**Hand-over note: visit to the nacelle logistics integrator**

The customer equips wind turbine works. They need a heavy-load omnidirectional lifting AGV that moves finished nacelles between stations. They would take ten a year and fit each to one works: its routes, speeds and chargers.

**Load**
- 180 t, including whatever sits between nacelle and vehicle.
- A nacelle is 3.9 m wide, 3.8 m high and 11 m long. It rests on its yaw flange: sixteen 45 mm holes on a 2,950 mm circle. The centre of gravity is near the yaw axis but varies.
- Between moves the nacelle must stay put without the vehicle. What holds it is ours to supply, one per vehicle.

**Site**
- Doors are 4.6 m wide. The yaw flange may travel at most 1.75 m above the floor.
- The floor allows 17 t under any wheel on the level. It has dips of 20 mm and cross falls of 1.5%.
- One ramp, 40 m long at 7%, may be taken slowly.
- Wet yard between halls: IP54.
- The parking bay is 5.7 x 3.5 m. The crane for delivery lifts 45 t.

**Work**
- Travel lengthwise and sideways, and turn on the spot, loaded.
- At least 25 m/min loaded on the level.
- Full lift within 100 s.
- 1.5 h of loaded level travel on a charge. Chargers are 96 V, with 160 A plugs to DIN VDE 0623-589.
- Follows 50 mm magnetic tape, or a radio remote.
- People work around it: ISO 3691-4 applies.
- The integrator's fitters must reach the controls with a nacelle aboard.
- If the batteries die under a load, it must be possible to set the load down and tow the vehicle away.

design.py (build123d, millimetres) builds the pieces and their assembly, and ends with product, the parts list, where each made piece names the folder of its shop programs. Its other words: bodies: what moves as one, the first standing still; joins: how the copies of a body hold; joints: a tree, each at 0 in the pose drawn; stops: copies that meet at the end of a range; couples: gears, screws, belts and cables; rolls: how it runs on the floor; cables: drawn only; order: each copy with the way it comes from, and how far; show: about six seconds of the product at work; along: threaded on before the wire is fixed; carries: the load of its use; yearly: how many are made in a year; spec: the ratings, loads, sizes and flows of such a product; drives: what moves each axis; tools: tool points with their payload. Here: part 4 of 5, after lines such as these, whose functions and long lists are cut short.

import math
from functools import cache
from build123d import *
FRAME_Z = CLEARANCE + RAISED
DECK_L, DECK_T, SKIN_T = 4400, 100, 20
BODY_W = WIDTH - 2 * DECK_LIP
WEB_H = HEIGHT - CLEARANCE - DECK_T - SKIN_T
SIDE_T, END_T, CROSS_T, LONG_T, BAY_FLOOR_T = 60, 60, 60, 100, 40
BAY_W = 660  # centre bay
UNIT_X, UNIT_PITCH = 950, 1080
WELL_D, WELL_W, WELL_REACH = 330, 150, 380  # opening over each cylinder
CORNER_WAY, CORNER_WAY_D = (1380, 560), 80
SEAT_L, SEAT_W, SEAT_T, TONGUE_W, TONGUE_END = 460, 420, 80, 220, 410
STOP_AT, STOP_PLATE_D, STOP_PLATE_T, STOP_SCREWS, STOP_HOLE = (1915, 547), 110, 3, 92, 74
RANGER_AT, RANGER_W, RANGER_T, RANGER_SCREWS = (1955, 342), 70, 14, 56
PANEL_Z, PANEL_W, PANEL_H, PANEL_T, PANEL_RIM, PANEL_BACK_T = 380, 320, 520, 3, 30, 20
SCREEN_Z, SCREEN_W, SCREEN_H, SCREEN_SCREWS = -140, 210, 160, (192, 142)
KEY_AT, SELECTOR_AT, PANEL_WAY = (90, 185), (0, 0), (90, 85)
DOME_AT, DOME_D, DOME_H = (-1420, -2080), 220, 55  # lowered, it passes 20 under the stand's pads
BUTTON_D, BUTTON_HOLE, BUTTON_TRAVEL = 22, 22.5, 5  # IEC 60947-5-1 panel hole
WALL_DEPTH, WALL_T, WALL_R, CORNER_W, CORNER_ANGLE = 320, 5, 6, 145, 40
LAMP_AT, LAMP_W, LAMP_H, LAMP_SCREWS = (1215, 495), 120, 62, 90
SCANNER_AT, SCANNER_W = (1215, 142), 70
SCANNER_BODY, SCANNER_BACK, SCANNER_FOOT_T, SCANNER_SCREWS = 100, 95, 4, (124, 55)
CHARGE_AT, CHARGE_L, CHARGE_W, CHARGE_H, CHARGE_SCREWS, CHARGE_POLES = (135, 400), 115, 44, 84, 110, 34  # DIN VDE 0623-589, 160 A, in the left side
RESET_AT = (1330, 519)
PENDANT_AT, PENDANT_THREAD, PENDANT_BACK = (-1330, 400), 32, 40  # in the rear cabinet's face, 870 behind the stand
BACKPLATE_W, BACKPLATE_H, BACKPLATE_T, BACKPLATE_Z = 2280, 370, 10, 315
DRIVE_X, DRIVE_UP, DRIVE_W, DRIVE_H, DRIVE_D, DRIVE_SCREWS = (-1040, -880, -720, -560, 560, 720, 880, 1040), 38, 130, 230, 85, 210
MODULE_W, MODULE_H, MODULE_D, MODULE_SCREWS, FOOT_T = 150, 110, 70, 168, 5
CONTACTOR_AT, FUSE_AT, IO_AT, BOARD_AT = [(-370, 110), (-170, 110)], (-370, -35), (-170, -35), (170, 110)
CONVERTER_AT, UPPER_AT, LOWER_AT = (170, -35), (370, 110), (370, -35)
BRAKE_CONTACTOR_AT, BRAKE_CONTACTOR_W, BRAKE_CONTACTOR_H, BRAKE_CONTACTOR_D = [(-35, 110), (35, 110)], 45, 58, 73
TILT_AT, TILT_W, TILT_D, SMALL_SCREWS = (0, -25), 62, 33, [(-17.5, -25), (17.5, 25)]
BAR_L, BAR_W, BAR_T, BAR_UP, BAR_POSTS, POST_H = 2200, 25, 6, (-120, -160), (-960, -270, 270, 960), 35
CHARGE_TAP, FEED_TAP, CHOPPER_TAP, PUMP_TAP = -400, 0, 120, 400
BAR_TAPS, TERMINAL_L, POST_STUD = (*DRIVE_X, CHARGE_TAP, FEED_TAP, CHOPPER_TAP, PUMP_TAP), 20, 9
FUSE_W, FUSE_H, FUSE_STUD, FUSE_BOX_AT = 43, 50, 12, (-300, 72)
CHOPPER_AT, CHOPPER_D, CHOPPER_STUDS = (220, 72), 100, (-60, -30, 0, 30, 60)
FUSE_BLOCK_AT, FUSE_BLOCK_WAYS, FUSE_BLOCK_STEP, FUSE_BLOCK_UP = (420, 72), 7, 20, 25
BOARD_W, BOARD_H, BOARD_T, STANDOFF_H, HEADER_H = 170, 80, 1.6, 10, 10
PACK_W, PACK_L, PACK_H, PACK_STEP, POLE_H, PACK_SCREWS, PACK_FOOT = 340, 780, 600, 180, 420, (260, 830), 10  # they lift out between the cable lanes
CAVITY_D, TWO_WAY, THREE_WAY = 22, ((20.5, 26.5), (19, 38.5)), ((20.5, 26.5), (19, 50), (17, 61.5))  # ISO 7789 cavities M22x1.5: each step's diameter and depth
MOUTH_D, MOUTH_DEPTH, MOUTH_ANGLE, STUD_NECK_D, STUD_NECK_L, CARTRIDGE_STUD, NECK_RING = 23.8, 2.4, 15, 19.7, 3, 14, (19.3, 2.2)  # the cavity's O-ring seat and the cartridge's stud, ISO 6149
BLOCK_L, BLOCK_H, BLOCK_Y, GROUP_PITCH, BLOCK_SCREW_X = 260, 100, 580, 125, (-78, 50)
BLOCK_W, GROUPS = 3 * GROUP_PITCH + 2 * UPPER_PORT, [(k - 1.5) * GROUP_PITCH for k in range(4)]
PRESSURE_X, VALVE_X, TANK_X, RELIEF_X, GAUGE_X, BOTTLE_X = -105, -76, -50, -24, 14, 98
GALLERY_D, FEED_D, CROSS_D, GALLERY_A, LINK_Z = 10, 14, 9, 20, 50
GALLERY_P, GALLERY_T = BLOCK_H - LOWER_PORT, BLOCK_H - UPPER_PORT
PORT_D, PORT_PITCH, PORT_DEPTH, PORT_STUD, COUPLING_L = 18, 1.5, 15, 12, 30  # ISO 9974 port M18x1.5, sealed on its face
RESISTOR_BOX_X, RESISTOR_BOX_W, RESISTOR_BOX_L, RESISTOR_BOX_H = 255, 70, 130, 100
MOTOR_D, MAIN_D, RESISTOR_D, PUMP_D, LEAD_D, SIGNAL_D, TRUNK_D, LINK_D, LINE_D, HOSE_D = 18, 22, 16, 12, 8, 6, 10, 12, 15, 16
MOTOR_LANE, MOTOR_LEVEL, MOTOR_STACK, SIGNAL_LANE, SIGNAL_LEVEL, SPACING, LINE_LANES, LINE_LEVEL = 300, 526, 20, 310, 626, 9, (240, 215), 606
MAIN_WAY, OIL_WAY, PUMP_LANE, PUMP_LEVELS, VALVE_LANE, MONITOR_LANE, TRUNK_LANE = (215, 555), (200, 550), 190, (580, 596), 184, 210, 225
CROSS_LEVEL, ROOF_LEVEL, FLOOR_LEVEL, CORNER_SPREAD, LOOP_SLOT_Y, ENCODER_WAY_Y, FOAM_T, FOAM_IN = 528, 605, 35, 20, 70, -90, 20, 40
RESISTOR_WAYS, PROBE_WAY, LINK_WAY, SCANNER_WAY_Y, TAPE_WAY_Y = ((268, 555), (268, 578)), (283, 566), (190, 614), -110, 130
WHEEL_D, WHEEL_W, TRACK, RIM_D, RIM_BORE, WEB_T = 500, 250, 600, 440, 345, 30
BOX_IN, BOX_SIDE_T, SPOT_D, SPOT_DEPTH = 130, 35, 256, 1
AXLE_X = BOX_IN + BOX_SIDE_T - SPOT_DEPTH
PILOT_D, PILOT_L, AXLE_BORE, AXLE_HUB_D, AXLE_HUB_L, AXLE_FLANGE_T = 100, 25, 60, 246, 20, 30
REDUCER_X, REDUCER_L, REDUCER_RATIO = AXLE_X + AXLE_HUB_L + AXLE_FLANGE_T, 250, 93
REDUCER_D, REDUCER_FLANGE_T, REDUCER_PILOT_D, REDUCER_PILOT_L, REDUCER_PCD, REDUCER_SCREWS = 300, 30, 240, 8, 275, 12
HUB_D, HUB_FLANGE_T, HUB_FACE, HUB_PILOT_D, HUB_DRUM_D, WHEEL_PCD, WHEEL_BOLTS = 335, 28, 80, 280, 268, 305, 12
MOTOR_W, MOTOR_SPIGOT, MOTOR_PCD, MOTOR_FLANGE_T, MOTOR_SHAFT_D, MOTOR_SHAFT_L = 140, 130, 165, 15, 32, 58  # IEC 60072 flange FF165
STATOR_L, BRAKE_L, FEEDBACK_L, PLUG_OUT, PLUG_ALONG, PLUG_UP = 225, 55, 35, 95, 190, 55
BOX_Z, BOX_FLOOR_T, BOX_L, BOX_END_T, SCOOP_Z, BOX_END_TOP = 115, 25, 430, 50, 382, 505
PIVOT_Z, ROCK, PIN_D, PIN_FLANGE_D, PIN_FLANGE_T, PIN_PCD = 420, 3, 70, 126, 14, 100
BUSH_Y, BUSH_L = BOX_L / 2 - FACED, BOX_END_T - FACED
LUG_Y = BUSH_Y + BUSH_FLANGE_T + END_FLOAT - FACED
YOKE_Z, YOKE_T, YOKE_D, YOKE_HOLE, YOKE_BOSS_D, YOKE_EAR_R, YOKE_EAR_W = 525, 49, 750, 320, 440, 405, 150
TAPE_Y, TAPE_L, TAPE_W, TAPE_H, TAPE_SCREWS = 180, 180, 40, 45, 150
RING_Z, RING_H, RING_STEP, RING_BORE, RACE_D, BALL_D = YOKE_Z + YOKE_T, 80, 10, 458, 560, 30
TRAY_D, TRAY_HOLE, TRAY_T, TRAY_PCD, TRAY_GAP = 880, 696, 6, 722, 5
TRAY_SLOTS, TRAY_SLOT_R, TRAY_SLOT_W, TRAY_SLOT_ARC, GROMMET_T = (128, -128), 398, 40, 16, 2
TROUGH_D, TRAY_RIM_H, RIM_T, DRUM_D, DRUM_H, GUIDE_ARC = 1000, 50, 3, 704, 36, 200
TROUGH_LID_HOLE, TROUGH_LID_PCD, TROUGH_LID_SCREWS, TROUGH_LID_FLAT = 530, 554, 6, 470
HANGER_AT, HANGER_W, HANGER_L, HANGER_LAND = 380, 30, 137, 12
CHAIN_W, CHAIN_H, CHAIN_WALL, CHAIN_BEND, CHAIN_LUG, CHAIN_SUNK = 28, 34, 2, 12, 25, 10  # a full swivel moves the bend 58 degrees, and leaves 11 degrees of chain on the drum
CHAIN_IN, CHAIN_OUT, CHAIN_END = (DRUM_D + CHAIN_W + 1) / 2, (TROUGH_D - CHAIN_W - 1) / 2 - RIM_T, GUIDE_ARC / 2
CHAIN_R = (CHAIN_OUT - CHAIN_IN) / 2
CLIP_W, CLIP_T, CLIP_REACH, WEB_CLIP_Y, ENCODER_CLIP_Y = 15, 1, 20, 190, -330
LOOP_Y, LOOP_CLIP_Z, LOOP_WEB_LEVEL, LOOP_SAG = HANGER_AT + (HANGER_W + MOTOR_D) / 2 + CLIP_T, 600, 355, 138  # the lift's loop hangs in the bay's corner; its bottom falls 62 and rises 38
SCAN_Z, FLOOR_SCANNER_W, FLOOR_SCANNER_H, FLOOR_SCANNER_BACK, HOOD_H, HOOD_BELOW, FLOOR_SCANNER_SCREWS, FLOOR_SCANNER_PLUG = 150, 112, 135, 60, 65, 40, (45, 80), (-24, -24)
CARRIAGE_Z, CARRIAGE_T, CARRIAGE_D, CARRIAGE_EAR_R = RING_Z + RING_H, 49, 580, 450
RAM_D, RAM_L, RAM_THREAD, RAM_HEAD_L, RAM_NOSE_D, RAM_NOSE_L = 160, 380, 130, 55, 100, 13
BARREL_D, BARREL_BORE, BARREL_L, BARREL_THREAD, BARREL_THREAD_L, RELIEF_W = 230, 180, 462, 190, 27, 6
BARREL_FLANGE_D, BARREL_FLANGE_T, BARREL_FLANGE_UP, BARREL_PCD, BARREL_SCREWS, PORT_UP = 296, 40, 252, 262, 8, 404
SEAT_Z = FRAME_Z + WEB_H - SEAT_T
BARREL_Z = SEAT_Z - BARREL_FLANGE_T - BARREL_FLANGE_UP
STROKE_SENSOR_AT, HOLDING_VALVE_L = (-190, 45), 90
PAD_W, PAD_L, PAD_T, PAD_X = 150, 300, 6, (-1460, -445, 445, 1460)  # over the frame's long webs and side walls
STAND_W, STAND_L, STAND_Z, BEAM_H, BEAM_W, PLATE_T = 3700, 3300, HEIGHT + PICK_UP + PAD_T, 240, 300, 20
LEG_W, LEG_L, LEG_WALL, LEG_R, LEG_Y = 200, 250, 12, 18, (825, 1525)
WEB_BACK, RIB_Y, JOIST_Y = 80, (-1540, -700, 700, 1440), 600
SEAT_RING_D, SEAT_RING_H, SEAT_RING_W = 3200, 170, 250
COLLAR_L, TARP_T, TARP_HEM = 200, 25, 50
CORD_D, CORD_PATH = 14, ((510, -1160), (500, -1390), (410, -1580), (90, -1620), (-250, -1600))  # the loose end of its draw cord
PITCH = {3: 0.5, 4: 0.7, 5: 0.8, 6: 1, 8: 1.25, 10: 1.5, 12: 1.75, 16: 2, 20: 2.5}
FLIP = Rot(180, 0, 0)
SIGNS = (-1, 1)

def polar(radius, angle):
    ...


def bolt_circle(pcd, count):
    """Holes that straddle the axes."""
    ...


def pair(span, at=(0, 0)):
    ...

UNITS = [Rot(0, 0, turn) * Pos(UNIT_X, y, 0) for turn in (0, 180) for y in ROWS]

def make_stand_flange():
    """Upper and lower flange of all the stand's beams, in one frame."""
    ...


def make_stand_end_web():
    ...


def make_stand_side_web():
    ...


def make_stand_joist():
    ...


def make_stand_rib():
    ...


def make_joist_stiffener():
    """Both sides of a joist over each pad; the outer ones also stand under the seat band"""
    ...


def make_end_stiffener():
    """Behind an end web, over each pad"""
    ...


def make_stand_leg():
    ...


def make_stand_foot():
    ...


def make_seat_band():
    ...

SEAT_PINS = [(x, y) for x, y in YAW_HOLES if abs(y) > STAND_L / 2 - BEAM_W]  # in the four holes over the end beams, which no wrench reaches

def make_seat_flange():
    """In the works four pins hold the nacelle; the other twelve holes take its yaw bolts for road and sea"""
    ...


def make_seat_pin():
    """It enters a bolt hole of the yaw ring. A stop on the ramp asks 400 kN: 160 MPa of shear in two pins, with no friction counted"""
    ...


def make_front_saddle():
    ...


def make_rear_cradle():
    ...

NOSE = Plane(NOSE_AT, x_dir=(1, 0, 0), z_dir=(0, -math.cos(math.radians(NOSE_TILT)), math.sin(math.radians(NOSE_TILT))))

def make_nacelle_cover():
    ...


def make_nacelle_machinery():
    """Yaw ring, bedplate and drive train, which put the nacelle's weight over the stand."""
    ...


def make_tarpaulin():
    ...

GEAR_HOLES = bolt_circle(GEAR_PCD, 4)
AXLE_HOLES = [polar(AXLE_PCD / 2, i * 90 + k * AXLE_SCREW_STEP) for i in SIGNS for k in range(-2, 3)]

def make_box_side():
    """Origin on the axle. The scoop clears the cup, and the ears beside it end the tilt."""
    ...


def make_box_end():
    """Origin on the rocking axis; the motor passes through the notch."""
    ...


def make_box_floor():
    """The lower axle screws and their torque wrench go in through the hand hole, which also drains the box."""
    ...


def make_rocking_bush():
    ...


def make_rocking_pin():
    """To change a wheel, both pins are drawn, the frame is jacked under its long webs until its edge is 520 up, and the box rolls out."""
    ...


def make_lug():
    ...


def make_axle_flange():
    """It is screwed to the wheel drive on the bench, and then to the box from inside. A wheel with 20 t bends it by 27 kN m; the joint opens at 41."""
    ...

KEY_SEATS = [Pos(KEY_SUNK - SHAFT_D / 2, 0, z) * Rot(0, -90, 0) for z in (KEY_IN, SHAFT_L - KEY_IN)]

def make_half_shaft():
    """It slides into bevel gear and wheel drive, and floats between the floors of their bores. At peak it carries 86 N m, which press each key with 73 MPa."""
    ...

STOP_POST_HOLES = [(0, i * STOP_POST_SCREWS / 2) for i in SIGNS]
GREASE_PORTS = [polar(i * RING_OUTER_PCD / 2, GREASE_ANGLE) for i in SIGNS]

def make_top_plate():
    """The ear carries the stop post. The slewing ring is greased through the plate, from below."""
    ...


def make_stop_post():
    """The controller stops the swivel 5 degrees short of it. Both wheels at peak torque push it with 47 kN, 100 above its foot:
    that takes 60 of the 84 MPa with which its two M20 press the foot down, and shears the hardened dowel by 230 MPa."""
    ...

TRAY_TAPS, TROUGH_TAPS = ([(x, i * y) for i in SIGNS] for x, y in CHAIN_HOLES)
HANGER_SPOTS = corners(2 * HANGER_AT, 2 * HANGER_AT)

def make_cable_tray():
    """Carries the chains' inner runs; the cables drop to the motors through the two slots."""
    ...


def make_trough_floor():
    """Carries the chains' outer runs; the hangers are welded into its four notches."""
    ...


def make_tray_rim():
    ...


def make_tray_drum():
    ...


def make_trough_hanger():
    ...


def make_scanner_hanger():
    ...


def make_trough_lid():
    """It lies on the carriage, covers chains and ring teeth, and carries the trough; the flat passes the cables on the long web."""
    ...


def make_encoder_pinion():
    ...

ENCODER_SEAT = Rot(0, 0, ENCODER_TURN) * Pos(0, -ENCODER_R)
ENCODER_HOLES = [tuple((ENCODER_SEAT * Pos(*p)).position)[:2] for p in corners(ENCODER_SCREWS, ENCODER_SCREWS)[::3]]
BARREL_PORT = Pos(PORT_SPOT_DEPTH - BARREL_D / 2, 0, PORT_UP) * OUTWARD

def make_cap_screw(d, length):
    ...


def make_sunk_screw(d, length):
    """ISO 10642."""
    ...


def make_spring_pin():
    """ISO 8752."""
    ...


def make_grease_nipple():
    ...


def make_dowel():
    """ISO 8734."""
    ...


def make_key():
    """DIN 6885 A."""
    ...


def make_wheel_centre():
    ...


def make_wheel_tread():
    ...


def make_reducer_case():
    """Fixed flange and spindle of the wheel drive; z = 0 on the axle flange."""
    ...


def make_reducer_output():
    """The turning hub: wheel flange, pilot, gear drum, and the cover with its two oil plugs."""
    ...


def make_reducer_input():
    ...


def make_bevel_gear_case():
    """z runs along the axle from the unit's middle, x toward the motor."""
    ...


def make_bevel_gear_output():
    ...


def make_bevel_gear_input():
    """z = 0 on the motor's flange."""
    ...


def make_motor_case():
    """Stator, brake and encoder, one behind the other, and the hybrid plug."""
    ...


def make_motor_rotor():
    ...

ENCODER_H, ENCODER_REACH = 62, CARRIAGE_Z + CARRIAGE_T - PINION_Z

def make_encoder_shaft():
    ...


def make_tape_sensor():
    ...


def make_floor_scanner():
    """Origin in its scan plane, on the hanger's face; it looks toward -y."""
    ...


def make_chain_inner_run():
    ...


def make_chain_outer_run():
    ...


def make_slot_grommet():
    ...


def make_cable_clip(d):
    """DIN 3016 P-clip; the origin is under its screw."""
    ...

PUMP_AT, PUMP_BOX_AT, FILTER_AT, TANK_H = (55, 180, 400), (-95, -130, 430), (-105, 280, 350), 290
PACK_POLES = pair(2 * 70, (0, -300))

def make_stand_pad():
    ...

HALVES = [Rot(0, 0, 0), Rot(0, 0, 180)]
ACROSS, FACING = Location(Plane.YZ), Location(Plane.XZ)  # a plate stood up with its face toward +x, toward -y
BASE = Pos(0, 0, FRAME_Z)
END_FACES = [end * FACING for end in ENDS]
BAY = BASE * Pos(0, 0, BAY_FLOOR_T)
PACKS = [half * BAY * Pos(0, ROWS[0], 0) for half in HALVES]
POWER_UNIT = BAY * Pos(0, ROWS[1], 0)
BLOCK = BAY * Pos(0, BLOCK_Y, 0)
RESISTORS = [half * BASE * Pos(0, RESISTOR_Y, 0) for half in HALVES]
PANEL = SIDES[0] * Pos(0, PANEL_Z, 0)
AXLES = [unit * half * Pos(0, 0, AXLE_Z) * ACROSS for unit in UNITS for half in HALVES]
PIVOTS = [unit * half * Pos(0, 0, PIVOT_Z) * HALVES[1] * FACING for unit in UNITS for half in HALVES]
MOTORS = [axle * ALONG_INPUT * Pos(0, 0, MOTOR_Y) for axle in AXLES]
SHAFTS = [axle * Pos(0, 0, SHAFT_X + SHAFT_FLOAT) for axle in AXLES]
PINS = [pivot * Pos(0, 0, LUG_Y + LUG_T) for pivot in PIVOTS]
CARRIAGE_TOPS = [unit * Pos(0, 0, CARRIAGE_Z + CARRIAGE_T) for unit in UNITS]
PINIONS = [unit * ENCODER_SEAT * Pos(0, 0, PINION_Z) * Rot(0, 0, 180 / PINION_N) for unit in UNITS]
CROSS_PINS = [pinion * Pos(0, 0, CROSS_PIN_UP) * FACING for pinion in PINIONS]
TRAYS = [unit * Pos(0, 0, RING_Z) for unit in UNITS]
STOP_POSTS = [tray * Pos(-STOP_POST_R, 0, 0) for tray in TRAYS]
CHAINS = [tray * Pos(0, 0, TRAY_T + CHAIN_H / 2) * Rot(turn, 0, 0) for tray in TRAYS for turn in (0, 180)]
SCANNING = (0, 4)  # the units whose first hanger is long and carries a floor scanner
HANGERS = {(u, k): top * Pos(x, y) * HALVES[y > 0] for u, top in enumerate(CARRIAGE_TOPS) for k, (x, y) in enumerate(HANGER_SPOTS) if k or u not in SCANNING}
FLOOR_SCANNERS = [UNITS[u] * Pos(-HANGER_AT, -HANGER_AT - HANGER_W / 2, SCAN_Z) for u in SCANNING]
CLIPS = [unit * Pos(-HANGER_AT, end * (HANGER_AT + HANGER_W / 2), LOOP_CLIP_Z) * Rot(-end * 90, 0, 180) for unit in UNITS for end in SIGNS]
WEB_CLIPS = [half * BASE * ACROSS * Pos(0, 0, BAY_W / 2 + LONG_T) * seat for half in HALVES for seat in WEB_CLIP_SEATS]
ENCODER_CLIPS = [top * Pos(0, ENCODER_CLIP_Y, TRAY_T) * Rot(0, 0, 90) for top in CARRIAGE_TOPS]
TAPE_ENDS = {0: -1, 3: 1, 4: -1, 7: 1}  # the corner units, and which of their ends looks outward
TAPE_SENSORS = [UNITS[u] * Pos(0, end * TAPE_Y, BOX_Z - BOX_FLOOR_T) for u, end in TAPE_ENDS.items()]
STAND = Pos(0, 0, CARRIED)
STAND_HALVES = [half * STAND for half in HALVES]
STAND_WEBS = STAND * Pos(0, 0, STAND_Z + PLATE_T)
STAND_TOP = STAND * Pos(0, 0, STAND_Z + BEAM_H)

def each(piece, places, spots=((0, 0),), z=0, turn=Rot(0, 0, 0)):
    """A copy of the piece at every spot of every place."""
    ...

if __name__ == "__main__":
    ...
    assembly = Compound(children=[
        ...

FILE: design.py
        *each(make_encoder_shaft(), PINIONS, z=ENCODER_REACH),  # Angle encoder shaft
        *each(make_cap_screw(6, 16), CARRIAGE_TOPS, ENCODER_HOLES, 6),  # Encoder screw
        *each(make_encoder_pinion(), PINIONS),  # Encoder pinion
        *each(make_spring_pin(), CROSS_PINS),  # Pinion pin
        *each(make_cable_clip(SIGNAL_D), ENCODER_CLIPS),  # Encoder clip
        *each(make_cap_screw(6, 8), ENCODER_CLIPS, z=2 * CLIP_T),  # Encoder clip screw
        *each(make_top_plate(), UNITS, z=YOKE_Z),  # Top plate
        *each(make_grease_nipple(), UNITS, GREASE_PORTS, YOKE_Z, FLIP),  # Ring grease nipple
        *each(make_stop_post(), STOP_POSTS),  # Stop post
        *each(make_dowel(), STOP_POSTS),  # Stop post dowel
        *each(make_cap_screw(20, 60), STOP_POSTS, STOP_POST_HOLES, 21 - YOKE_T, FLIP),  # Stop post screw
        *each(make_cable_tray(), TRAYS),  # Cable tray
        *each(make_trough_floor(), TRAYS),  # Trough floor
        *each(make_tray_rim(), TRAYS, z=TRAY_T, turn=Rot(0, 0, CHAIN_END - 90)),  # Tray rim
        *each(make_tray_drum(), TRAYS, z=TRAY_T, turn=Rot(0, 0, CHAIN_END - 90)),  # Tray drum
        *each(make_trough_hanger(), HANGERS.values()),  # Trough hanger
        *each(make_scanner_hanger(), [CARRIAGE_TOPS[u] for u in SCANNING], HANGER_SPOTS[:1]),  # Scanner hanger
        *each(make_floor_scanner(), FLOOR_SCANNERS),  # Floor scanner
        *each(make_cap_screw(6, 40), [at * FACING for at in FLOOR_SCANNERS], [(0, up) for up in FLOOR_SCANNER_SCREWS], -HANGER_W, FLIP),  # Floor scanner screw
        *each(make_trough_lid(), CARRIAGE_TOPS),  # Trough lid
        *each(make_cap_screw(8, 20), CARRIAGE_TOPS, bolt_circle(TROUGH_LID_PCD, TROUGH_LID_SCREWS), TRAY_T),  # Trough lid screw
        *each(make_cap_screw(10, 25), CARRIAGE_TOPS, HANGER_SPOTS, TRAY_T),  # Hanger screw
        *each(make_chain_inner_run(), CHAINS),  # Energy chain inner run
        *each(make_chain_outer_run(), CHAINS),  # Energy chain outer run
        *each(make_cap_screw(6, 30), TRAYS, TRAY_TAPS, TRAY_T + CHAIN_H - CHAIN_SUNK),  # Inner chain screw
        *each(make_cap_screw(6, 30), TRAYS, TROUGH_TAPS, TRAY_T + CHAIN_H - CHAIN_SUNK),  # Outer chain screw
        *each(make_slot_grommet(), [tray * Rot(0, 0, angle) for tray in TRAYS for angle in TRAY_SLOTS]),  # Slot grommet
        *each(make_cable_clip(MOTOR_D), CLIPS),  # Cable clip
        *each(make_cap_screw(6, 12), CLIPS, z=2 * CLIP_T),  # Clip screw
        *each(make_cable_clip(MOTOR_D), WEB_CLIPS),  # Web clip
        *each(make_cap_screw(6, 12), WEB_CLIPS, z=2 * CLIP_T),  # Web clip screw
        *each(make_sunk_screw(6, 16), UNITS, bolt_circle(TRAY_PCD, 4), RING_Z + TRAY_T),  # Tray screw
        *each(make_lug(), PIVOTS, z=LUG_Y),  # Lug
        *each(make_rocking_pin(), PINS),  # Rocking pin
        *each(make_cap_screw(10, 30), PINS, bolt_circle(PIN_PCD, 4), PIN_FLANGE_T),  # Pin screw
        *each(make_grease_nipple(), PINS, z=PIN_FLANGE_T),  # Grease nipple

        *each(make_box_floor(), UNITS, z=BOX_Z - BOX_FLOOR_T),  # Box floor
        *each(make_box_side(), AXLES, z=BOX_IN),  # Box side
        *each(make_box_end(), PIVOTS, z=BOX_L / 2 - BOX_END_T),  # Box end
        *each(make_rocking_bush(), PIVOTS, z=BUSH_Y),  # Rocking bush
        *each(make_tape_sensor(), TAPE_SENSORS),  # Tape sensor
        *each(make_cap_screw(6, 20), TAPE_SENSORS, pair(TAPE_SCREWS), -8, FLIP),  # Tape sensor screw
        *each(make_bevel_gear_case(), AXLES),  # Bevel gear case
        *each(make_bevel_gear_output(), AXLES),  # Bevel gear output
        *each(make_bevel_gear_input(), MOTORS),  # Bevel gear input
        *each(make_cap_screw(8, 40), AXLES, GEAR_HOLES, AXLE_X - 9),  # Bevel gear screw
        *each(make_motor_case(), MOTORS),  # Servo motor
        *each(make_motor_rotor(), MOTORS),  # Servo motor rotor
        *each(make_cap_screw(10, 30), MOTORS, bolt_circle(MOTOR_PCD, 4), MOTOR_FLANGE_T),  # Motor screw
        *each(make_half_shaft(), SHAFTS),  # Half shaft
        *each(make_key(), [shaft * seat for shaft in SHAFTS for seat in KEY_SEATS]),  # Shaft key
        *each(make_axle_flange(), AXLES, z=AXLE_X),  # Axle flange
        *each(make_cap_screw(16, 65), AXLES, AXLE_HOLES, BOX_IN, FLIP),  # Axle screw
        *each(make_reducer_case(), AXLES, z=REDUCER_X),  # Reducer case
        *each(make_reducer_output(), AXLES, z=REDUCER_X),  # Reducer output
        *each(make_reducer_input(), AXLES, z=REDUCER_X),  # Reducer input
        *each(make_cap_screw(16, 55), AXLES, bolt_circle(REDUCER_PCD, REDUCER_SCREWS), AXLE_X + AXLE_HUB_L, FLIP),  # Reducer screw
        *each(make_wheel_centre(), AXLES, z=TRACK / 2),  # Wheel centre
        *each(make_wheel_tread(), AXLES, z=TRACK / 2),  # Wheel tread
        *each(make_cap_screw(16, 55), AXLES, bolt_circle(WHEEL_PCD, WHEEL_BOLTS), REDUCER_X + HUB_FACE + WEB_T),  # Wheel bolt

        *each(make_stand_flange(), [STAND * Pos(0, 0, STAND_Z), STAND_TOP * Pos(0, 0, -PLATE_T)]),  # Stand flange
        *each(make_stand_pad(), STAND_HALVES, [(x, y) for x in PAD_X for y in (JOIST_Y, (STAND_L - BEAM_W) / 2)], STAND_Z),  # Stand pad
        *each(make_stand_end_web(), [half * STAND_WEBS * FACING for half in HALVES], z=STAND_L / 2 - PLATE_T),  # Stand end web
        *each(make_stand_side_web(), [half * STAND_WEBS * ACROSS for half in HALVES], z=STAND_W / 2 - WEB_BACK - PLATE_T),  # Stand side web
        *each(make_stand_joist(), [half * STAND_WEBS * FACING for half in HALVES], z=JOIST_Y - PLATE_T / 2),  # Stand joist
        *each(make_stand_rib(), [half * STAND_WEBS * Pos((STAND_W - WEB_BACK) / 2, y, 0) * FACING for half in HALVES for y in RIB_Y]),  # Stand rib
        *each(make_joist_stiffener(), [half * STAND_WEBS * Pos(x, -JOIST_Y, 0) * ACROSS for half in HALVES for x in PAD_X], pair((BEAM_W + PLATE_T) / 2), -PLATE_T / 2),  # Joist stiffener
        *each(make_end_stiffener(), [half * STAND_WEBS * Pos(x, (BEAM_W + PLATE_T - STAND_L) / 2, 0) * ACROSS for half in HALVES for x in PAD_X], z=-PLATE_T / 2),  # End stiffener
        *each(make_stand_leg(), STAND_HALVES, [((STAND_W - LEG_W) / 2, i * y) for i in SIGNS for y in LEG_Y], PLATE_T),  # Stand leg

        *each(make_stand_foot(), STAND_HALVES, [((STAND_W - LEG_W) / 2, i * sum(LEG_Y) / 2) for i in SIGNS]),  # Stand foot
        STAND_TOP * make_seat_band(),  # Seat band-1
        STAND_TOP * Pos(0, 0, SEAT_RING_H) * make_seat_flange(),  # Seat flange-1
        *each(make_seat_pin(), [STAND_TOP], SEAT_PINS, SEAT_RING_H),  # Seat pin
        STAND_TOP * FACING * Pos(0, 0, STAND_L / 2 - PLATE_T) * make_front_saddle(),  # Front saddle-1
        STAND_TOP * FACING * Pos(0, 0, -STAND_L / 2) * make_rear_cradle(),  # Rear cradle-1
        STAND * make_nacelle_cover(),  # Nacelle cover-1
        STAND * make_nacelle_machinery(),  # Nacelle machinery-1
        STAND * make_tarpaulin(),  # Nacelle tarpaulin-1
    ])


# ---------------------------------------------------------------- Cables and oil lines

MOTOR_CABLE, MAIN_CABLE, PUMP_CABLE, HOSE = (MOTOR_D, "orange rubber"), (MAIN_D, "orange rubber"), (PUMP_D, "orange rubber"), (HOSE_D, "black rubber")
PLUS_LEAD, MINUS_LEAD, SIGNAL, SAFETY, TRUNK = (LEAD_D, "red plastic"), (LEAD_D, "blue plastic"), (SIGNAL_D, "grey plastic"), (SIGNAL_D, "yellow plastic"), (TRUNK_D, "grey plastic")
LINE = (LINE_D, "black rubber")  # thermoplastic hose DN 8, 300 bar, drawn through the ways with its union nuts on
RESISTOR_CABLE, LINK = (RESISTOR_D, "orange rubber"), (LINK_D, "black rubber")
CHAIN_Z, LOOP_TOP = RING_Z + TRAY_T + CHAIN_WALL + MOTOR_D / 2, LOOP_CLIP_Z + 70
BRAKE_TERMINALS, BOARD_SUPPLY = [(16 * k, -29) for k in range(-4, 5) if k], (-48, 26)
SERVED = (((1, (0, 1)), (-1, (7, 6))), ((1, (4, 5)), (-1, (3, 2))))  # for each cabinet and side: the near and the far unit
cables = []


def lay(kind, *legs):
    """A cable along legs of (body, place, corners ...); each corner is rounded to a little over three diameters."""
    path = [(body, (place * Pos(*p)).position) for body, place, *spots in legs for p in spots]
    path = [b for a, b in zip([None, *path], path) if not a or (b[1] - a[1]).length > 1]
    through = []
    for k, ((first, a), (second, b)) in enumerate(zip(path, path[1:])):
        length, heading = (b - a).length, (b - a).normalized()
        bends = (k > 0, k < len(path) - 2)
        back = min(3.2 * kind[0], (length - 0.5) / max(1, sum(bends)))
        ends = [(first, a + heading * back * bends[0]), (second, b - heading * back * bends[1])]
        through += [[body, [round(v, 1) for v in p], [round(v, 3) for v in heading]] for body, p in ends[:1 + ((ends[1][1] - ends[0][1]).length > 4 or not all(bends))]]
    cables.append({"d": kind[0], "finish": kind[1], "through": through})


def pin(at, k, edge=1):
    """Terminal k of a module's upper or lower strip, as (x, height, distance from the end wall)."""
    return at[0] + SPACING * (k - 7), BACKPLATE_Z + at[1] + edge * (MODULE_H / 2 - 10), BACKPLATE_T + MODULE_D


def stud(at, x=0, y=0, out=MODULE_D):
    return at[0] + x, BACKPLATE_Z + at[1] + y, BACKPLATE_T + out


def drive_plug(x, k):
    return stud((x, DRIVE_UP), 25 * k, -60, DRIVE_D + 8)


def bar_tap(x, pole):
    return stud((x, BAR_UP[pole]), out=POST_H + TERMINAL_L)


def fused_tap(x):
    return stud((x, BAR_UP[0]), out=POST_H + BAR_T + FUSE_H + FUSE_STUD)


def box_terminal(x, y):
    return FUSE_BOX_AT[0] + x, FUSE_BOX_AT[1] + y, MODULE_D


def fused_way(k):
    """Way k of the 24 V fuse block: IO module, brakes, converter, PLC or pump controller, safety controller, link, rescue."""
    return FUSE_BLOCK_AT[0] + FUSE_BLOCK_STEP * (k - FUSE_BLOCK_WAYS // 2), FUSE_BLOCK_AT[1] + FUSE_BLOCK_UP, MODULE_D


def chopper_stud(k, x=0):
    """Terminal k of the chopper: plus, minus, signals, and two for the resistor."""
    return CHOPPER_AT[0] + CHOPPER_STUDS[k] + x, CHOPPER_AT[1], CHOPPER_D


def board_terminal(at):
    return stud(BOARD_AT, *at, STANDOFF_H + BOARD_T + HEADER_H)


def across(k, a, b, out, level=None):
    """The leg between two terminals of a cabinet: out to a plane of its own, and there along a level or straight."""
    return "frame", END_FACES[k], a, (*a[:2], out), *[(p[0], level, out) for p in (a, b) if level], (*b[:2], out), b


def round_arc(radius, start, end, count, z):
    """The corners that a cable is rounded in to follow an arc."""
    step = (end - start) / count
    return [(*polar(radius / math.cos(math.radians(step / 2)), start + (k + 0.5) * step), z) for k in range(count)]


def lift_loop(u, end, crossing, level, beside=0, aside=0, top=LOOP_TOP):
    """Along the long web, down through its second clip, and in a hanging U up through the clip on the hanger. Sensor leads are tied to the harness."""
    web, y, high, low = BAY_W / 2 + LONG_T - UNIT_X + CLIP_T + MOTOR_D / 2 + aside, end * (LOOP_Y + beside), FRAME_Z + level, LOOP_CLIP_Z - LOOP_SAG + aside
    return [("frame", UNITS[u], (web, crossing, high), (web, y, high), (web, y, low)), (f"carriage {u + 1}", UNITS[u], *[(CLIP_REACH - HANGER_AT - aside, y, z) for z in (low, top)])]


def swivel_loop(u, end, above=0):
    """Through the energy chain, from its end on the trough's floor to its end on the tray, and down through the slot."""
    z, slot = CHAIN_Z + above, TRAY_SLOTS[end < 0]
    bend = UNITS[u] * Rot(0, 0, end * CHAIN_BEND) * Pos(CHAIN_IN + CHAIN_R, 0)
    drop = polar(TRAY_SLOT_R + 2, slot + end * (TRAY_SLOT_ARC / 2 - 2 + above / 6))
    return [(f"carriage {u + 1}", UNITS[u], (*polar(TROUGH_D / 2 + above / 2, end * (CHAIN_END + 21)), LOOP_TOP + above), *round_arc(CHAIN_OUT, end * (CHAIN_END + 11 - above / 10), end * CHAIN_BEND, 9, z)),
            (f"yoke {u + 1}", bend, *round_arc(CHAIN_R, 0, -end * 180, 4, z)),
            (f"yoke {u + 1}", UNITS[u], *round_arc(CHAIN_IN, end * CHAIN_BEND, end * (CHAIN_END + 11), 9, z), (*polar(TRAY_SLOT_R, slot - end * 12), z), (*drop, z), (*drop, YOKE_Z - 60 - 4 * above))]


def to_unit(k, side, u, lane, level, y):
    """Through the end wall's window, along the centre bay, to the corner at the unit's slot."""
    return ("frame", END_FACES[k], (side * lane, level, 60)), ("frame", UNITS[u], (lane - UNIT_X, y, FRAME_Z + level))


def unit_signals(u):
    """For each sensor and valve of a unit: where its cable crosses the long web, and its legs from there."""
    unit, n, high, well = UNITS[u], u + 1, FRAME_Z + SIGNAL_LEVEL, 35 - WELL_REACH
    sensor_x, sensor_y = STROKE_SENSOR_AT
    sensor_z, valve_x, valve_z, plug_z = SEAT_Z + SEAT_T + 30, BARREL_PORT.position.X - 56, BARREL_Z + PORT_UP, CARRIAGE_Z + CARRIAGE_T + ENCODER_H - 16
    signals = [(sensor_y, [("frame", unit, (well, sensor_y, high), (well, sensor_y, sensor_z + 30), (sensor_x, sensor_y, sensor_z + 30), (sensor_x, sensor_y, sensor_z))]),
               (-sensor_y, [("frame", unit, (well, -sensor_y, high), (well, -sensor_y, valve_z), (valve_x, -sensor_y, valve_z), (valve_x, -18, valve_z))]),
               (ENCODER_WAY_Y, [("frame", unit, (-400, ENCODER_WAY_Y, high), (-330, -370, high - 30)), (f"carriage {n}", ENCODER_CLIPS[u], *[(-CLIP_REACH, y, CLIP_T + SIGNAL_D / 2) for y in (100, -200)]),
                                (f"carriage {n}", unit * ENCODER_SEAT, (-110, 0, plug_z), (-50, 0, plug_z))])]
    if u in TAPE_ENDS:
        end, low = TAPE_ENDS[u], BOX_Z - BOX_FLOOR_T - 20
        loop = lift_loop(u, end, end * TAPE_WAY_Y, SIGNAL_LEVEL, 14, -4, LOOP_TOP + 14) + swivel_loop(u, end, 14)
        signals.append((end * TAPE_WAY_Y, [*loop, (f"drive box {n}", unit, *[(-end * 120, end * 395, z) for z in (PIVOT_Z - 50, low)], (-end * 40, end * 280, low), (-end * 40, end * (TAPE_Y + TAPE_W / 2), low))]))
    if u in SCANNING:
        x, y, top, plug = *FLOOR_SCANNER_PLUG, LOOP_CLIP_Z + 40, FLOOR_SCANNER_H - HOOD_BELOW + 30
        past = -HANGER_W / 2 - HANGER_LAND - SIGNAL_D
        down = [(past, y, top - SCAN_Z), (past, HANGER_W / 2, top - SCAN_Z), (past, HANGER_W / 2, plug + 80), (x, y, plug + 30), (x, y, plug)]
        signals.append((SCANNER_WAY_Y, [*lift_loop(u, -1, SCANNER_WAY_Y, SIGNAL_LEVEL, 14, 4, top), (f"carriage {n}", FLOOR_SCANNERS[SCANNING.index(u)], *down)]))
    return signals


# Rails
#   96 V: two packs of 300 Ah, one for each cabinet, 450 A fused, in 150 mm2 through fuse switch and two contactors to the middle of the 25 x 6 busbars. Neither pole is joined to the frame.
#     Loaded, a pack gives 137 A on the level, 280 A to swivel on the spot and 420 A up 5 degrees, where speed is held to 0.25 m/s either way. The pump runs only at a stand.
#     Downhill 15 kW a cabinet come back; what a full or cold pack can't take, the chopper sends to its resistor under the bay: 18 kW at 96 V, 220 A at 110 V, 250 A fuse, 70 mm2.
#     50 m of ramp are 3 MJ, which warm the resistor and the 85 kg of floor over it by 46 K. Above 100 C its probe halves the speed, and at 130 C the vehicle stops on its spring brakes.
#   Charging: a 160 A socket in each cabinet's side, on 35 mm2 from the fuse box's 160 A link. Its pilot contact makes the safety controller keep the contactors open.
#   24 V: in each cabinet a converter of 500 W, 20 A, on the fuse box's 16 A link: brakes 8 x 0.8 A, valves 9.2 A at most, controls and sensors 4 A. The key switches both converters, a contact each: its lead ends at the rear one, and two of its cores run on to the front.
#     The rail is the fuse block, and each two-core lead on it has its own fuse: converter 25 A on 4 mm2; brakes 10 A, IO module 7.5 A, PLC or pump controller 10 A and safety controller 5 A on 1.5 mm2.
#     A link of 6 mm2, with 20 A at each end, joins the two rails, so either pack works the valves.
#     With both dead, 24 V at the pendant's socket reaches the rear rail by 6 mm2 and 30 A. It lets the deck sink (20 A) and then frees the brakes for towing (21 A), and loses 0.7 V to the front rail.
#   Heat: 500 W a cabinet goes through the backplate into the end wall.
# Loads, all in the nearer cabinet
#   16 wheel motors, 55 A and 110 A at peak: a servo drive each, on an 80 A fuse and 16 mm2 leads; one harness through the lift's hanging loop and the swivel's energy chain.
#     It is a braided sleeve over four loose drag-chain cables of 7 mm (three cores of 10 mm2, and one for brake and encoder), which loop and chain bend to 8 diameters.
#   16 brakes: a fused output of the brake board, passed on at the drive's plug into the harness. Two brake contactors in series feed each board, one for each stop channel,
#     and their mirror contacts report back. They break 6.4 A against 49 V, and are rated for 20 A against 110 V.
#   16 motor encoders: their drive. The drives share one cable for CAN and safe torque off, which starts at the safety controller.
#   8 angle encoders, 8 stroke sensors, 8 holding valves, 4 tape sensors, 4 centring sensors, 2 tilt sensors, 4 lamps, 2 battery monitors: the IO module.
#   Pump motor, 110 A: the pump controller at the front, on a 160 A fuse and 35 mm2.
#   4 lift valves, link valve, 4 pressure sensors, touch screen and mode selector: the PLC at the rear.
#   4 emergency stops, 4 scanners, 2 reset buttons, radio receiver, pendant: the two safety controllers, linked by the trunk.
#     A stop is of category 1: the drives brake, the spring brakes close, and only then torque, contactors and the valves' supply drop.
#     The floor scanners guard people, level at 150 whatever the lift, out to 1 m ahead of vehicle or load, of which a stop from 0.49 m/s takes 0.3 m. Tail first that is 7.7 of their 9 m.
#     The scanners in the cabinets look level at 310 to 510, for what stands clear of the floor.
#     Sideways travel, turning on the spot, and tail-first travel onto or off a ramp, where the long field would meet the slope, need the hold-to-run buttons of both remotes, held at opposite corners.
for k, face in enumerate(END_FACES):
    for side, (near, far) in SERVED[k]:
        for j, (u, end) in enumerate((u, end) for u in (near, far) for end in SIGNS):
            x, level, out, w = side * DRIVE_X[4 + j] - 35, MOTOR_LEVEL + j * MOTOR_STACK, BACKPLATE_T + DRIVE_D - 28, 2 * u + (end < 0)
            lay(MOTOR_CABLE, ("frame", face, (x, BACKPLATE_Z + DRIVE_UP + DRIVE_H / 2, out), (x, level, out), (side * MOTOR_LANE, level, out)),
                to_unit(k, side, u, MOTOR_LANE, level, end * LOOP_SLOT_Y)[1], *lift_loop(u, end, end * LOOP_SLOT_Y, level), *swivel_loop(u, end),
                (f"drive box {u + 1}", MOTORS[w], (PLUG_OUT, PLUG_UP + 65, PLUG_ALONG), (PLUG_OUT, PLUG_UP, PLUG_ALONG)))
        signals = [(u, *signal) for u in (near, far) for signal in sorted(unit_signals(u), key=lambda s: side * s[0])]
        inputs = iter(range(len(signals)))
        for lane, (u, y, legs) in zip(range(SIGNAL_LANE, 0, -SPACING), signals):
            window, bay = (side * lane, SIGNAL_LEVEL, 0), to_unit(k, side, u, lane, SIGNAL_LEVEL, y)[1]
            if y == SCANNER_WAY_Y:
                lay(SAFETY, across(k, pin(UPPER_AT, 10), window, 181), bay, *legs)
            else:
                j = next(inputs)
                lay(SIGNAL, across(k, pin(IO_AT, 7 + side * (7 - j)), window, 200 + 7 * j, CROSS_LEVEL + 10 * side), bay, *legs)

        # Fittings at this corner
        way_x, outer_x, way_h = side * CORNER_WAY[0], side * (CORNER_WAY[0] + CORNER_SPREAD), CORNER_WAY[1]
        stop, ranger = [(side * (BODY_W / 2 + deep), at[1], at[0] - DECK_L / 2) for at, deep in ((STOP_AT, STOP_PLATE_T - 42), (RANGER_AT, -20))]
        lay(SAFETY, across(k, pin(UPPER_AT, 7 + side * 7), (way_x, stop[1], 0), 110, ROOF_LEVEL), ("frame", face, (way_x, *stop[1:]), stop))
        lay(SIGNAL, across(k, pin(IO_AT, 7 + side * 7, -1), (outer_x, way_h, 0), 285, ROOF_LEVEL), ("frame", face, (outer_x, way_h, ranger[2]), (outer_x, *ranger[1:]), ranger))
        lay(SIGNAL, across(k, pin(IO_AT, 7 + side * 6, -1), (side * LAMP_AT[0], LAMP_AT[1], WALL_DEPTH - 25), 210, FLOOR_LEVEL))

        # Drives
        row = [side * x for x in DRIVE_X[4:]]
        lay(SAFETY, across(k, pin(UPPER_AT, 7 + side * 7, -1), drive_plug(row[0], -2 * side), 128, 340))
        for j, x in enumerate(row):
            lay(PLUS_LEAD, across(k, drive_plug(x, -1), fused_tap(x), 142))
            lay(MINUS_LEAD, across(k, drive_plug(x, 1), bar_tap(x, 1), 154))
            lay(SIGNAL, across(k, board_terminal(BRAKE_TERMINALS[4 + j if side > 0 else 3 - j]), drive_plug(x, 0), 190, 333 + 5.5 * j))
        for x, following in zip(row, row[1:]):
            lay(SAFETY, across(k, drive_plug(x, 2 * side), drive_plug(following, -2 * side), 125))

    # Supply
    for side, terminal in zip(SIGNS, (stud(FUSE_AT, -55), bar_tap(FEED_TAP, 1))):
        pole = PACK_POLES[side > 0]
        lay(MAIN_CABLE, across(k, terminal, (side * MAIN_WAY[0], MAIN_WAY[1], 0), 176, MAIN_WAY[1]),
            ("frame", PACKS[k], (side * MAIN_WAY[0], pole[1], MAIN_WAY[1] - BAY_FLOOR_T), (*pole, MAIN_WAY[1] - BAY_FLOOR_T), (*pole, POLE_H)))
    lay(SIGNAL, across(k, pin(IO_AT, 7), (-MONITOR_LANE, SIGNAL_LEVEL, 0), 250), ("frame", PACKS[k], *[(x, PACK_POLES[0][1], z) for x, z in ((-MONITOR_LANE, SIGNAL_LEVEL - BAY_FLOOR_T), (0, SIGNAL_LEVEL - BAY_FLOOR_T), (0, POLE_H))]))
    for a, b in ((stud(FUSE_AT, 55), stud(CONTACTOR_AT[0], -30)), (stud(CONTACTOR_AT[0], 30), stud(CONTACTOR_AT[1], -30)), (stud(CONTACTOR_AT[1], 30), bar_tap(FEED_TAP, 0))):
        lay(MAIN_CABLE, across(k, a, b, 151))
    lay(MAIN_CABLE, across(k, stud(FUSE_AT, 55, -28), box_terminal(55, 0), 151))
    socket_x = CHARGE_L - BODY_W / 2
    for i, kind, terminal, out in ((-1, PUMP_CABLE, box_terminal(-55, -19), CHARGE_AT[0]), (1, PUMP_CABLE, bar_tap(CHARGE_TAP, 1), CHARGE_AT[0]), (0, SAFETY, pin(UPPER_AT, 9, -1), 222)):
        x, z, level = socket_x + 70 + i * CHARGE_POLES / 2, CHARGE_AT[1] + i * CHARGE_POLES / 2, FUSE_BOX_AT[1] + i * 19
        lay(kind, ("frame", face, (socket_x, z, CHARGE_AT[0]), (x, z, CHARGE_AT[0]), (x, level, out), (terminal[0] - 80, level, out), (*terminal[:2], out), terminal))
    lay(SAFETY, across(k, pin(UPPER_AT, 7, -1), pin(IO_AT, 5, -1), 203, 290))
    lay(PLUS_LEAD, across(k, box_terminal(-55, 19), pin(CONVERTER_AT, 0, -1), 196))
    lay(MINUS_LEAD, across(k, bar_tap(PUMP_TAP, 1), pin(CONVERTER_AT, 6, -1), 110))

    # Chopper and resistor
    for j, terminal in enumerate((bar_tap(CHOPPER_TAP, 1), fused_tap(CHOPPER_TAP))):
        lay(RESISTOR_CABLE, across(k, terminal, chopper_stud(1 - j), 150 + 20 * j))
    for j, (kind, (lane, level), terminal, out) in enumerate(zip((RESISTOR_CABLE, RESISTOR_CABLE, SIGNAL), (*RESISTOR_WAYS, PROBE_WAY), (chopper_stud(3), chopper_stud(4), chopper_stud(2, -4)), (152, 170, 141))):
        y = 40 * (j - 1)
        lay(kind, across(k, terminal, (lane, level, 0), out), ("frame", RESISTORS[k], (lane, y, level), (lane, y, RESISTOR_BOX_H)))

    # 24 V and CAN
    poles = [stud(at, 0, i * 20, BRAKE_CONTACTOR_D) for at in BRAKE_CONTACTOR_AT for i in SIGNS]
    for kind, a, b, out, level in (
            (TRUNK, fused_way(2), pin(CONVERTER_AT, 14, -1), 120, None),
            (SIGNAL, fused_way(0), pin(IO_AT, 10, -1), 217, 145),
            (SIGNAL, fused_way(3), pin(LOWER_AT, 14, -1), 104, None),
            (SIGNAL, fused_way(4), pin(UPPER_AT, 13, -1), 110, None),
            (SIGNAL, fused_way(1), poles[0], 120, None),
            (SIGNAL, poles[1], poles[2], 105, None),
            (SIGNAL, poles[3], board_terminal(BOARD_SUPPLY), 105, None),
            (SIGNAL, pin(UPPER_AT, 4, -1), pin(LOWER_AT, 14), 102, None),
            (SIGNAL, pin(LOWER_AT, 2, -1), pin(IO_AT, 8, -1), 100, 135),
            (SIGNAL, pin(LOWER_AT, 0, -1), chopper_stud(2, 4), 129, None),
            (SIGNAL, pin(IO_AT, 12, -1), stud(TILT_AT, out=TILT_D), 140, 190)):
        lay(kind, across(k, a, b, out, level))

    # Stop circuit
    coils = [*[stud(at, 12, 0, BRAKE_CONTACTOR_D) for at in BRAKE_CONTACTOR_AT[::-1]], *[stud(at, 0, 40, MODULE_D - 14) for at in CONTACTOR_AT[::-1]]]
    for j, terminal in enumerate(coils):
        lay(SAFETY, across(k, pin(UPPER_AT, 1 + j), terminal, 116 + SIGNAL_D * j, 512))
    lay(SAFETY, across(k, pin(UPPER_AT, 12), (*RESET_AT, WALL_DEPTH - 42), 240, ROOF_LEVEL))
    lay(SAFETY, across(k, pin(UPPER_AT, 12, -1), (SCANNER_AT[0] - 20, SCANNER_AT[1], WALL_DEPTH - SCANNER_BACK), 195, SCANNER_AT[1]))

lay(TRUNK, across(0, pin(UPPER_AT, 6), (TRUNK_LANE, SIGNAL_LEVEL, 0), 260, 550), across(1, (-TRUNK_LANE, SIGNAL_LEVEL, 0), pin(UPPER_AT, 6), 300, 550))
lay(LINK, across(0, fused_way(5), (*LINK_WAY, 0), 140, LINK_WAY[1]), across(1, (-LINK_WAY[0], LINK_WAY[1], 0), fused_way(5), 140, LINK_WAY[1]))
lay(SIGNAL, across(0, pin(CONVERTER_AT, 12), (VALVE_LANE, MOTOR_LEVEL, 0), 300), across(1, (-VALVE_LANE, MOTOR_LEVEL, 0), pin(CONVERTER_AT, 13), 300))
INNER_WAY = CORNER_WAY[0] - CORNER_SPREAD
lay(SAFETY, across(0, pin(UPPER_AT, 8), (-INNER_WAY, CORNER_WAY[1], 0), 300, ROOF_LEVEL), ("frame", BASE, (-INNER_WAY, DOME_AT[1], CORNER_WAY[1]), (*DOME_AT, CORNER_WAY[1] + 60), (*DOME_AT, WEB_H + DECK_T + 2)))
for j, level in enumerate(PUMP_LEVELS):
    box = (PUMP_BOX_AT[0], PUMP_BOX_AT[1] + 40 * j - 20)
    lay(PUMP_CABLE, across(0, (fused_tap(PUMP_TAP), bar_tap(PUMP_TAP, 1))[j], pin(LOWER_AT, 4, -1 if j else 1), 155 - 25 * j))
    lay(PUMP_CABLE, across(0, pin(LOWER_AT, 8 + 3 * j), (PUMP_LANE, level, 0), 275 + 15 * j), ("frame", POWER_UNIT, (PUMP_LANE, box[1], level - BAY_FLOOR_T), (*box, level - BAY_FLOOR_T), (*box, PUMP_BOX_AT[2])))

# Panel, along the side wall to the rear; pendant
for j, terminal in enumerate(((PANEL_WAY[0] - 10, SCREEN_Z + SCREEN_H / 2, -24), (SELECTOR_AT[0] + 7, SELECTOR_AT[1] + 7, -32), (KEY_AT[0], KEY_AT[1] - 10, -32))):
    x, y, lane, level = PANEL_WAY[0] + SPACING * (1 - j), PANEL_WAY[1] + CORNER_SPREAD, CORNER_WAY[0] + SPACING * (j - 1), CORNER_WAY[1] + CORNER_SPREAD
    lay(SIGNAL, across(1, pin((LOWER_AT, LOWER_AT, CONVERTER_AT)[j], 10 + j), (-lane, level, 0), 256 + 7 * j, level),
        ("frame", PANEL, (x, level - PANEL_Z, lane - BODY_W / 2), (x, y, lane - BODY_W / 2), (x, y, terminal[2]), terminal))
for kind, terminal, up, out, level in ((SAFETY, pin(UPPER_AT, 8), 8, 165, 590), (LINK, fused_way(6), -4, 235, 180)):
    lay(kind, across(1, terminal, (PENDANT_AT[0], PENDANT_AT[1] + up, WALL_DEPTH - PENDANT_BACK), out, level))

# Oil: each group feeds the two cylinders of one corner of the deck, at 125 bar under the rated load.
#   In travel the pump is off, and the holding valves and the link valve are open: the rear groups share their oil, and the deck stands on three points.
#   For sideways travel, in a stop, and when the tilt sensors read a cross fall of over 1 degree, the link shuts, so that all four corners take the roll. Past 5 degrees of ramp they stop the vehicle.
#   Onto or off a ramp the PLC first raises the deck to 150 of its 200, so that the stand's feet clear the ramp's foot and crest.
#   The PLC weighs the load as it will travel, with the link open, and sets it down again if it puts more than 30 t on a unit.
#   A wheel then has 15 t at most on the level, 16.3 t on the cross fall and 17.8 t on the ramp, of its 18 t; a stop on the spring brakes gives 19.9 t and the reliefs 22.5 t, of its brief 24 t.
COUPLING_END, RACK = BLOCK_L / 2 + COUPLING_L, BLOCK_H + 150
for y, side, fed in zip(GROUPS, (1, -1, 1, -1), ((1, 0), (6, 7), (2, 3), (5, 4))):
    back, over = -side * (COUPLING_END + 55), BLOCK_H + 270
    risers = ([(side * COUPLING_END, y, GALLERY_A), (side * LINE_LANES[0], y, GALLERY_A)],
              [(-side * COUPLING_END, y, GALLERY_A), (back, y, GALLERY_A), (back, y, over), (side * LINE_LANES[1], y, over)])
    for u, lane, riser in zip(fed, LINE_LANES, risers):
        lay(LINE, ("frame", BLOCK, *riser, (side * lane, y, LINE_LEVEL - BAY_FLOOR_T)),
            ("frame", UNITS[u], *[(x, 0, z) for x, z in ((lane - UNIT_X, FRAME_Z + LINE_LEVEL), (50 - WELL_REACH, FRAME_Z + LINE_LEVEL), (50 - WELL_REACH, BARREL_Z + PORT_UP), (BARREL_PORT.position.X - HOLDING_VALVE_L, BARREL_Z + PORT_UP))]))
BLOCK_PLUGS = [[(x, y, RACK + above), (x, y, BLOCK_H + top)] for y in GROUPS for x, top, above in ((GAUGE_X, 38, 20), (VALVE_X, 116, 0))]
BLOCK_PLUGS.append([(GAUGE_X, BLOCK_W / 2 + out, z) for out, z in ((100, RACK), (100, LINK_Z), (76, LINK_Z))])
for j, ends in enumerate(BLOCK_PLUGS):
    lane, x, y, rack = VALVE_LANE + SPACING * (8 - j), SPACING * j - 178, BLOCK_Y + BLOCK_W / 2 + 70 + SPACING * j, ends[0][2]
    lay(SIGNAL, across(1, pin(LOWER_AT, 8 - j), (lane, MOTOR_LEVEL, 0), 250 + 7 * (8 - j), 420),
        ("frame", BAY, (-lane, y, MOTOR_LEVEL - BAY_FLOOR_T), (x, y, MOTOR_LEVEL - BAY_FLOOR_T), (x, y, rack)), ("frame", BLOCK, (x, ends[0][1], rack), *ends))
OIL_LANE, OIL_LEVEL, HOSE_END = OIL_WAY[0], OIL_WAY[1] - BAY_FLOOR_T, -BLOCK_W / 2 - COUPLING_L
for x, z, side, back, ends in ((PRESSURE_X, GALLERY_P, 1, 75, [(PUMP_AT[0], 300, OIL_LEVEL), (PUMP_AT[0], 300, PUMP_AT[2]), PUMP_AT]), (TANK_X, GALLERY_T, -1, 52, [(*FILTER_AT[:2], OIL_LEVEL), FILTER_AT])):
    y = HOSE_END - back
    lay(HOSE, ("frame", BLOCK, (x, HOSE_END, z), (x, y, z), (x, y, OIL_LEVEL), (side * OIL_LANE, y, OIL_LEVEL)), ("frame", POWER_UNIT, (side * OIL_LANE, 420, OIL_LEVEL), *ends))

lay((CORD_D, "light grey plastic"), ("frame", NOSE.location, *[(*p, COLLAR_L + TARP_T + CORD_D / 2) for p in CORD_PATH]))


# ---------------------------------------------------------------- Product

def named(piece, first=0, count=1):
    """The copies of a piece that belong to owner number first, where each owner has count."""
    return [f"{piece}-{first * count + k + 1}" for k in range(count)]


def own(k, *pieces):
    """The copies of owner k; a piece is a name, or (name, copies for each owner)."""
    return [copy for piece in pieces for copy in (named(piece, k) if isinstance(piece, str) else named(piece[0], k, piece[1]))]


def way(place, x=0, y=0, z=1):
    return [round(v, 4) + 0.0 for v in (place * Pos(x, y, z)).position - place.position]


def put(copies, place=None, travel=0, towards=(0, 0, 1)):
    step = {"put": copies if isinstance(copies, list) else [copies]}
    return {**step, "from": way(place, *towards), "travel": travel} if place else step


def built(name, steps, place, travel, towards=(0, 0, 1)):
    """A group that is built aside, and the step that puts it in."""
    return [{"group": name, "steps": steps}, put("@" + name, place, travel, towards)]


def made(name, material, finish, **more):
    return {name: {"folder": name.lower().replace(" ", "_"), "material": material, "finish": finish, **more}}


def bought(name, finish, material, grams, *threads):
    return {"bought": name, "finish": finish, "material": material, "grams": grams, **({"threads": list(threads)} if threads else {})}


def thread(male, d, start, end, at=(0, 0), pitch=None):
    return {"male": male, "d": d, "pitch": pitch or PITCH[d], "from": [*at, start], "to": [*at, end]}


DOWN, UP = (0, 0, -1), Pos(0, 0, 0)
S235, S355, CRMO, C45, BRONZE = "mild steel S235", "structural steel S355", "alloy steel 42CrMo4", "steel C45", "phosphor bronze"
RED, BLUE, DARK = "#a81c1c paint", "#27307a paint", "dark grey paint"
PORT_THREAD, CAVITY_THREAD = thread(True, PORT_D, -PORT_STUD, 0, pitch=PORT_PITCH), thread(True, CAVITY_D, -CARTRIDGE_STUD, -STUD_NECK_L, pitch=PORT_PITCH)
BUTTON_THREAD, NUT_THREAD_22 = thread(True, BUTTON_D, -16, 0, pitch=1.5), thread(False, BUTTON_D, 0, 5, pitch=1.5)
MOTOR = "servo motor 96 V 4.5 kW, 21.5 N m to 2000 rpm, top speed 3500 rpm, 43 N m peak, with 24 V spring-applied brake of 25 N m and absolute encoder, IP65"
REDUCER = "three-stage planetary wheel drive reducer 93:1, 13000 N m peak, on its own taper roller bearings of 510 kN static, sealed input bore 28 H7 with DIN 6885 keyway"
BEVEL = "right-angle spiral bevel gearbox 2:1, size 110, 150 N m, with clamping hub for the motor and hollow output 28 H7 with DIN 6885 keyway"
CHAIN = "closed rotary energy chain 28 x 34, bend radius 58 with reverse bend, 1.5 m, with strain-relief end brackets"
SLEWING = "slewing bearing 012.30.560, four-point contact, sealed, outer gear module 6, 112 teeth, shift +0.5, two grease ports in the outer ring's mounting face"
ENCODER = "absolute multiturn encoder 58 mm, CANopen 24 V, with bearing neck and cross-drilled shaft, IP67"
STOP = "latching mushroom stop button, 22 mm, with two forced NC contacts, IP66"
WHEEL = "heavy-duty wheel 500 x 250, antistatic 60 Shore D polyurethane on steel, 18 t at 2 km/h, 24 t briefly"
BACKUP = "back-up ring 174.4 x 180 x 1.4, endless, polyester elastomer 55 Shore D, 400 bar"
NACELLE = "wind turbine nacelle under a tarpaulin, the load"
RANGER = "laser distance sensor 24 V, 2 m, 4-20 mA, IP67"
HINGE, LOCK = "weld-on bullet hinge 16 x 80", "quarter-turn cam lock 22 mm, ramped cam 45"

# Cap screws are class 12.9 and zinc-flake coated; all screws but the terminals and plugs are set with thread locker.
SCREWS = {"Terminal screw": (8, TERMINAL_L), "Socket screw": (6, 16), "Wall unit screw": (6, 12), "Stop plate screw": (6, 12), "Centring sensor screw": (6, 20), "Panel screw": (6, 12), "Screen screw": (4, 10), "Cabinet screw": (16, 80), "Handle screw": (4, 10),
          "Lamp screw": (6, 16), "Scanner screw": (6, 16), "Backplate screw": (10, 25), "Drive screw": (6, 12), "Module screw": (6, 12), "Busbar screw": (8, 16), "Board screw": (4, 8),
          "Bay screw": (12, 30), "Block screw": (10, 120), "Barrel screw": (16, 110), "Ram screw": (20, 55), "Guide rod screw": (16, 50), "Inner ring screw": (16, 70),
          "Outer ring screw": (16, 55), "Encoder screw": (6, 16), "Clip screw": (6, 12), "Web clip screw": (6, 12), "Encoder clip screw": (6, 8), "Pin screw": (10, 30), "Tape sensor screw": (6, 20), "Reducer screw": (16, 55),
          "Motor screw": (10, 30), "Bevel gear screw": (8, 40), "Axle screw": (16, 65), "Wheel bolt": (16, 55), "Stop post screw": (20, 60), "Trough lid screw": (8, 20), "Hanger screw": (10, 25),
          "Inner chain screw": (6, 30), "Outer chain screw": (6, 30), "Floor scanner screw": (6, 40), "Small unit screw": (4, 12), "Resistor screw": (10, 40)}

CABINET_WALLS = ("Cabinet wall", "Rear cabinet wall")
pieces = {name: {"bought": f"ISO4762 M{d}x{length}"} for name, (d, length) in SCREWS.items()}
for name in ("Deck plate", "Deck skin", "Panel side wall", "Plain side wall", "End wall", "Long web", "Arch web", "Middle web", "Bulkhead", "Bay floor", "Cylinder seat", "Panel back", "Hatch",
             "Cylinder cover", "Stop plate", "Control panel", "Cabinet floor", *CABINET_WALLS, "Cabinet roof", "Gusset", "Cleat", "Left door", "Right door", "Door stiffener"):
    pieces |= made(name, S235, RED)
for name in ("Stand flange", "Stand end web", "Stand side web", "Stand joist", "Stand rib", "Stand leg", "Stand foot", "Seat band", "Seat flange", "Seat pin", "Front saddle", "Rear cradle"):
    pieces |= made(name, S355, BLUE)
for name in ("Cup floor", "Cup wall", "Carriage plate", "Top plate", "Stop post", "Lug", "Box floor", "Box side", "Box end"):
    pieces |= made(name, S355, DARK)
for name in ("Cable tray", "Tray drum", "Tray rim", "Trough floor", "Trough hanger", "Scanner hanger", "Trough lid"):
    pieces |= made(name, S235, "zinc steel")
for name in ("Window seal", "Bulkhead seal", "Web seal", "Round seal", "Vent filter"):
    pieces |= made(name, "foam", "black foam")
pieces |= {
    **made("Backplate", S235, "light grey paint"), **made("Busbar", "copper", "copper"), **made("Brake board", "FR4", "green"),
    **made("Valve block", C45, "zinc steel"), **made("Encoder pinion", "acetal (POM)", "white plastic"),
    **made("Guide bush", BRONZE, "bronze"), **made("Rocking bush", BRONZE, "bronze"), **made("Guide rod", CRMO, "chrome"),
    **made("Rocking pin", CRMO, "blackened steel"), **made("Axle flange", CRMO, "blackened steel"), **made("Half shaft", CRMO, "blackened steel"),
    **made("Barrel", S355, DARK, threads=[thread(False, BARREL_THREAD, z, z + BARREL_THREAD_L, pitch=3) for z in (0, BARREL_L - BARREL_THREAD_L)]),
    **made("Barrel cap", C45, "blackened steel", threads=[thread(True, BARREL_THREAD, -BARREL_THREAD_L - 1, -RELIEF_W, pitch=3)]),
    **made("Gland", BRONZE, "bronze", threads=[thread(True, BARREL_THREAD, RELIEF_W, BARREL_THREAD_L + 1, pitch=3)]),
    **made("Ram", CRMO, "chrome", threads=[thread(True, RAM_THREAD, RAM_L + RELIEF_W, RAM_L + RAM_HEAD_L, pitch=2)]),
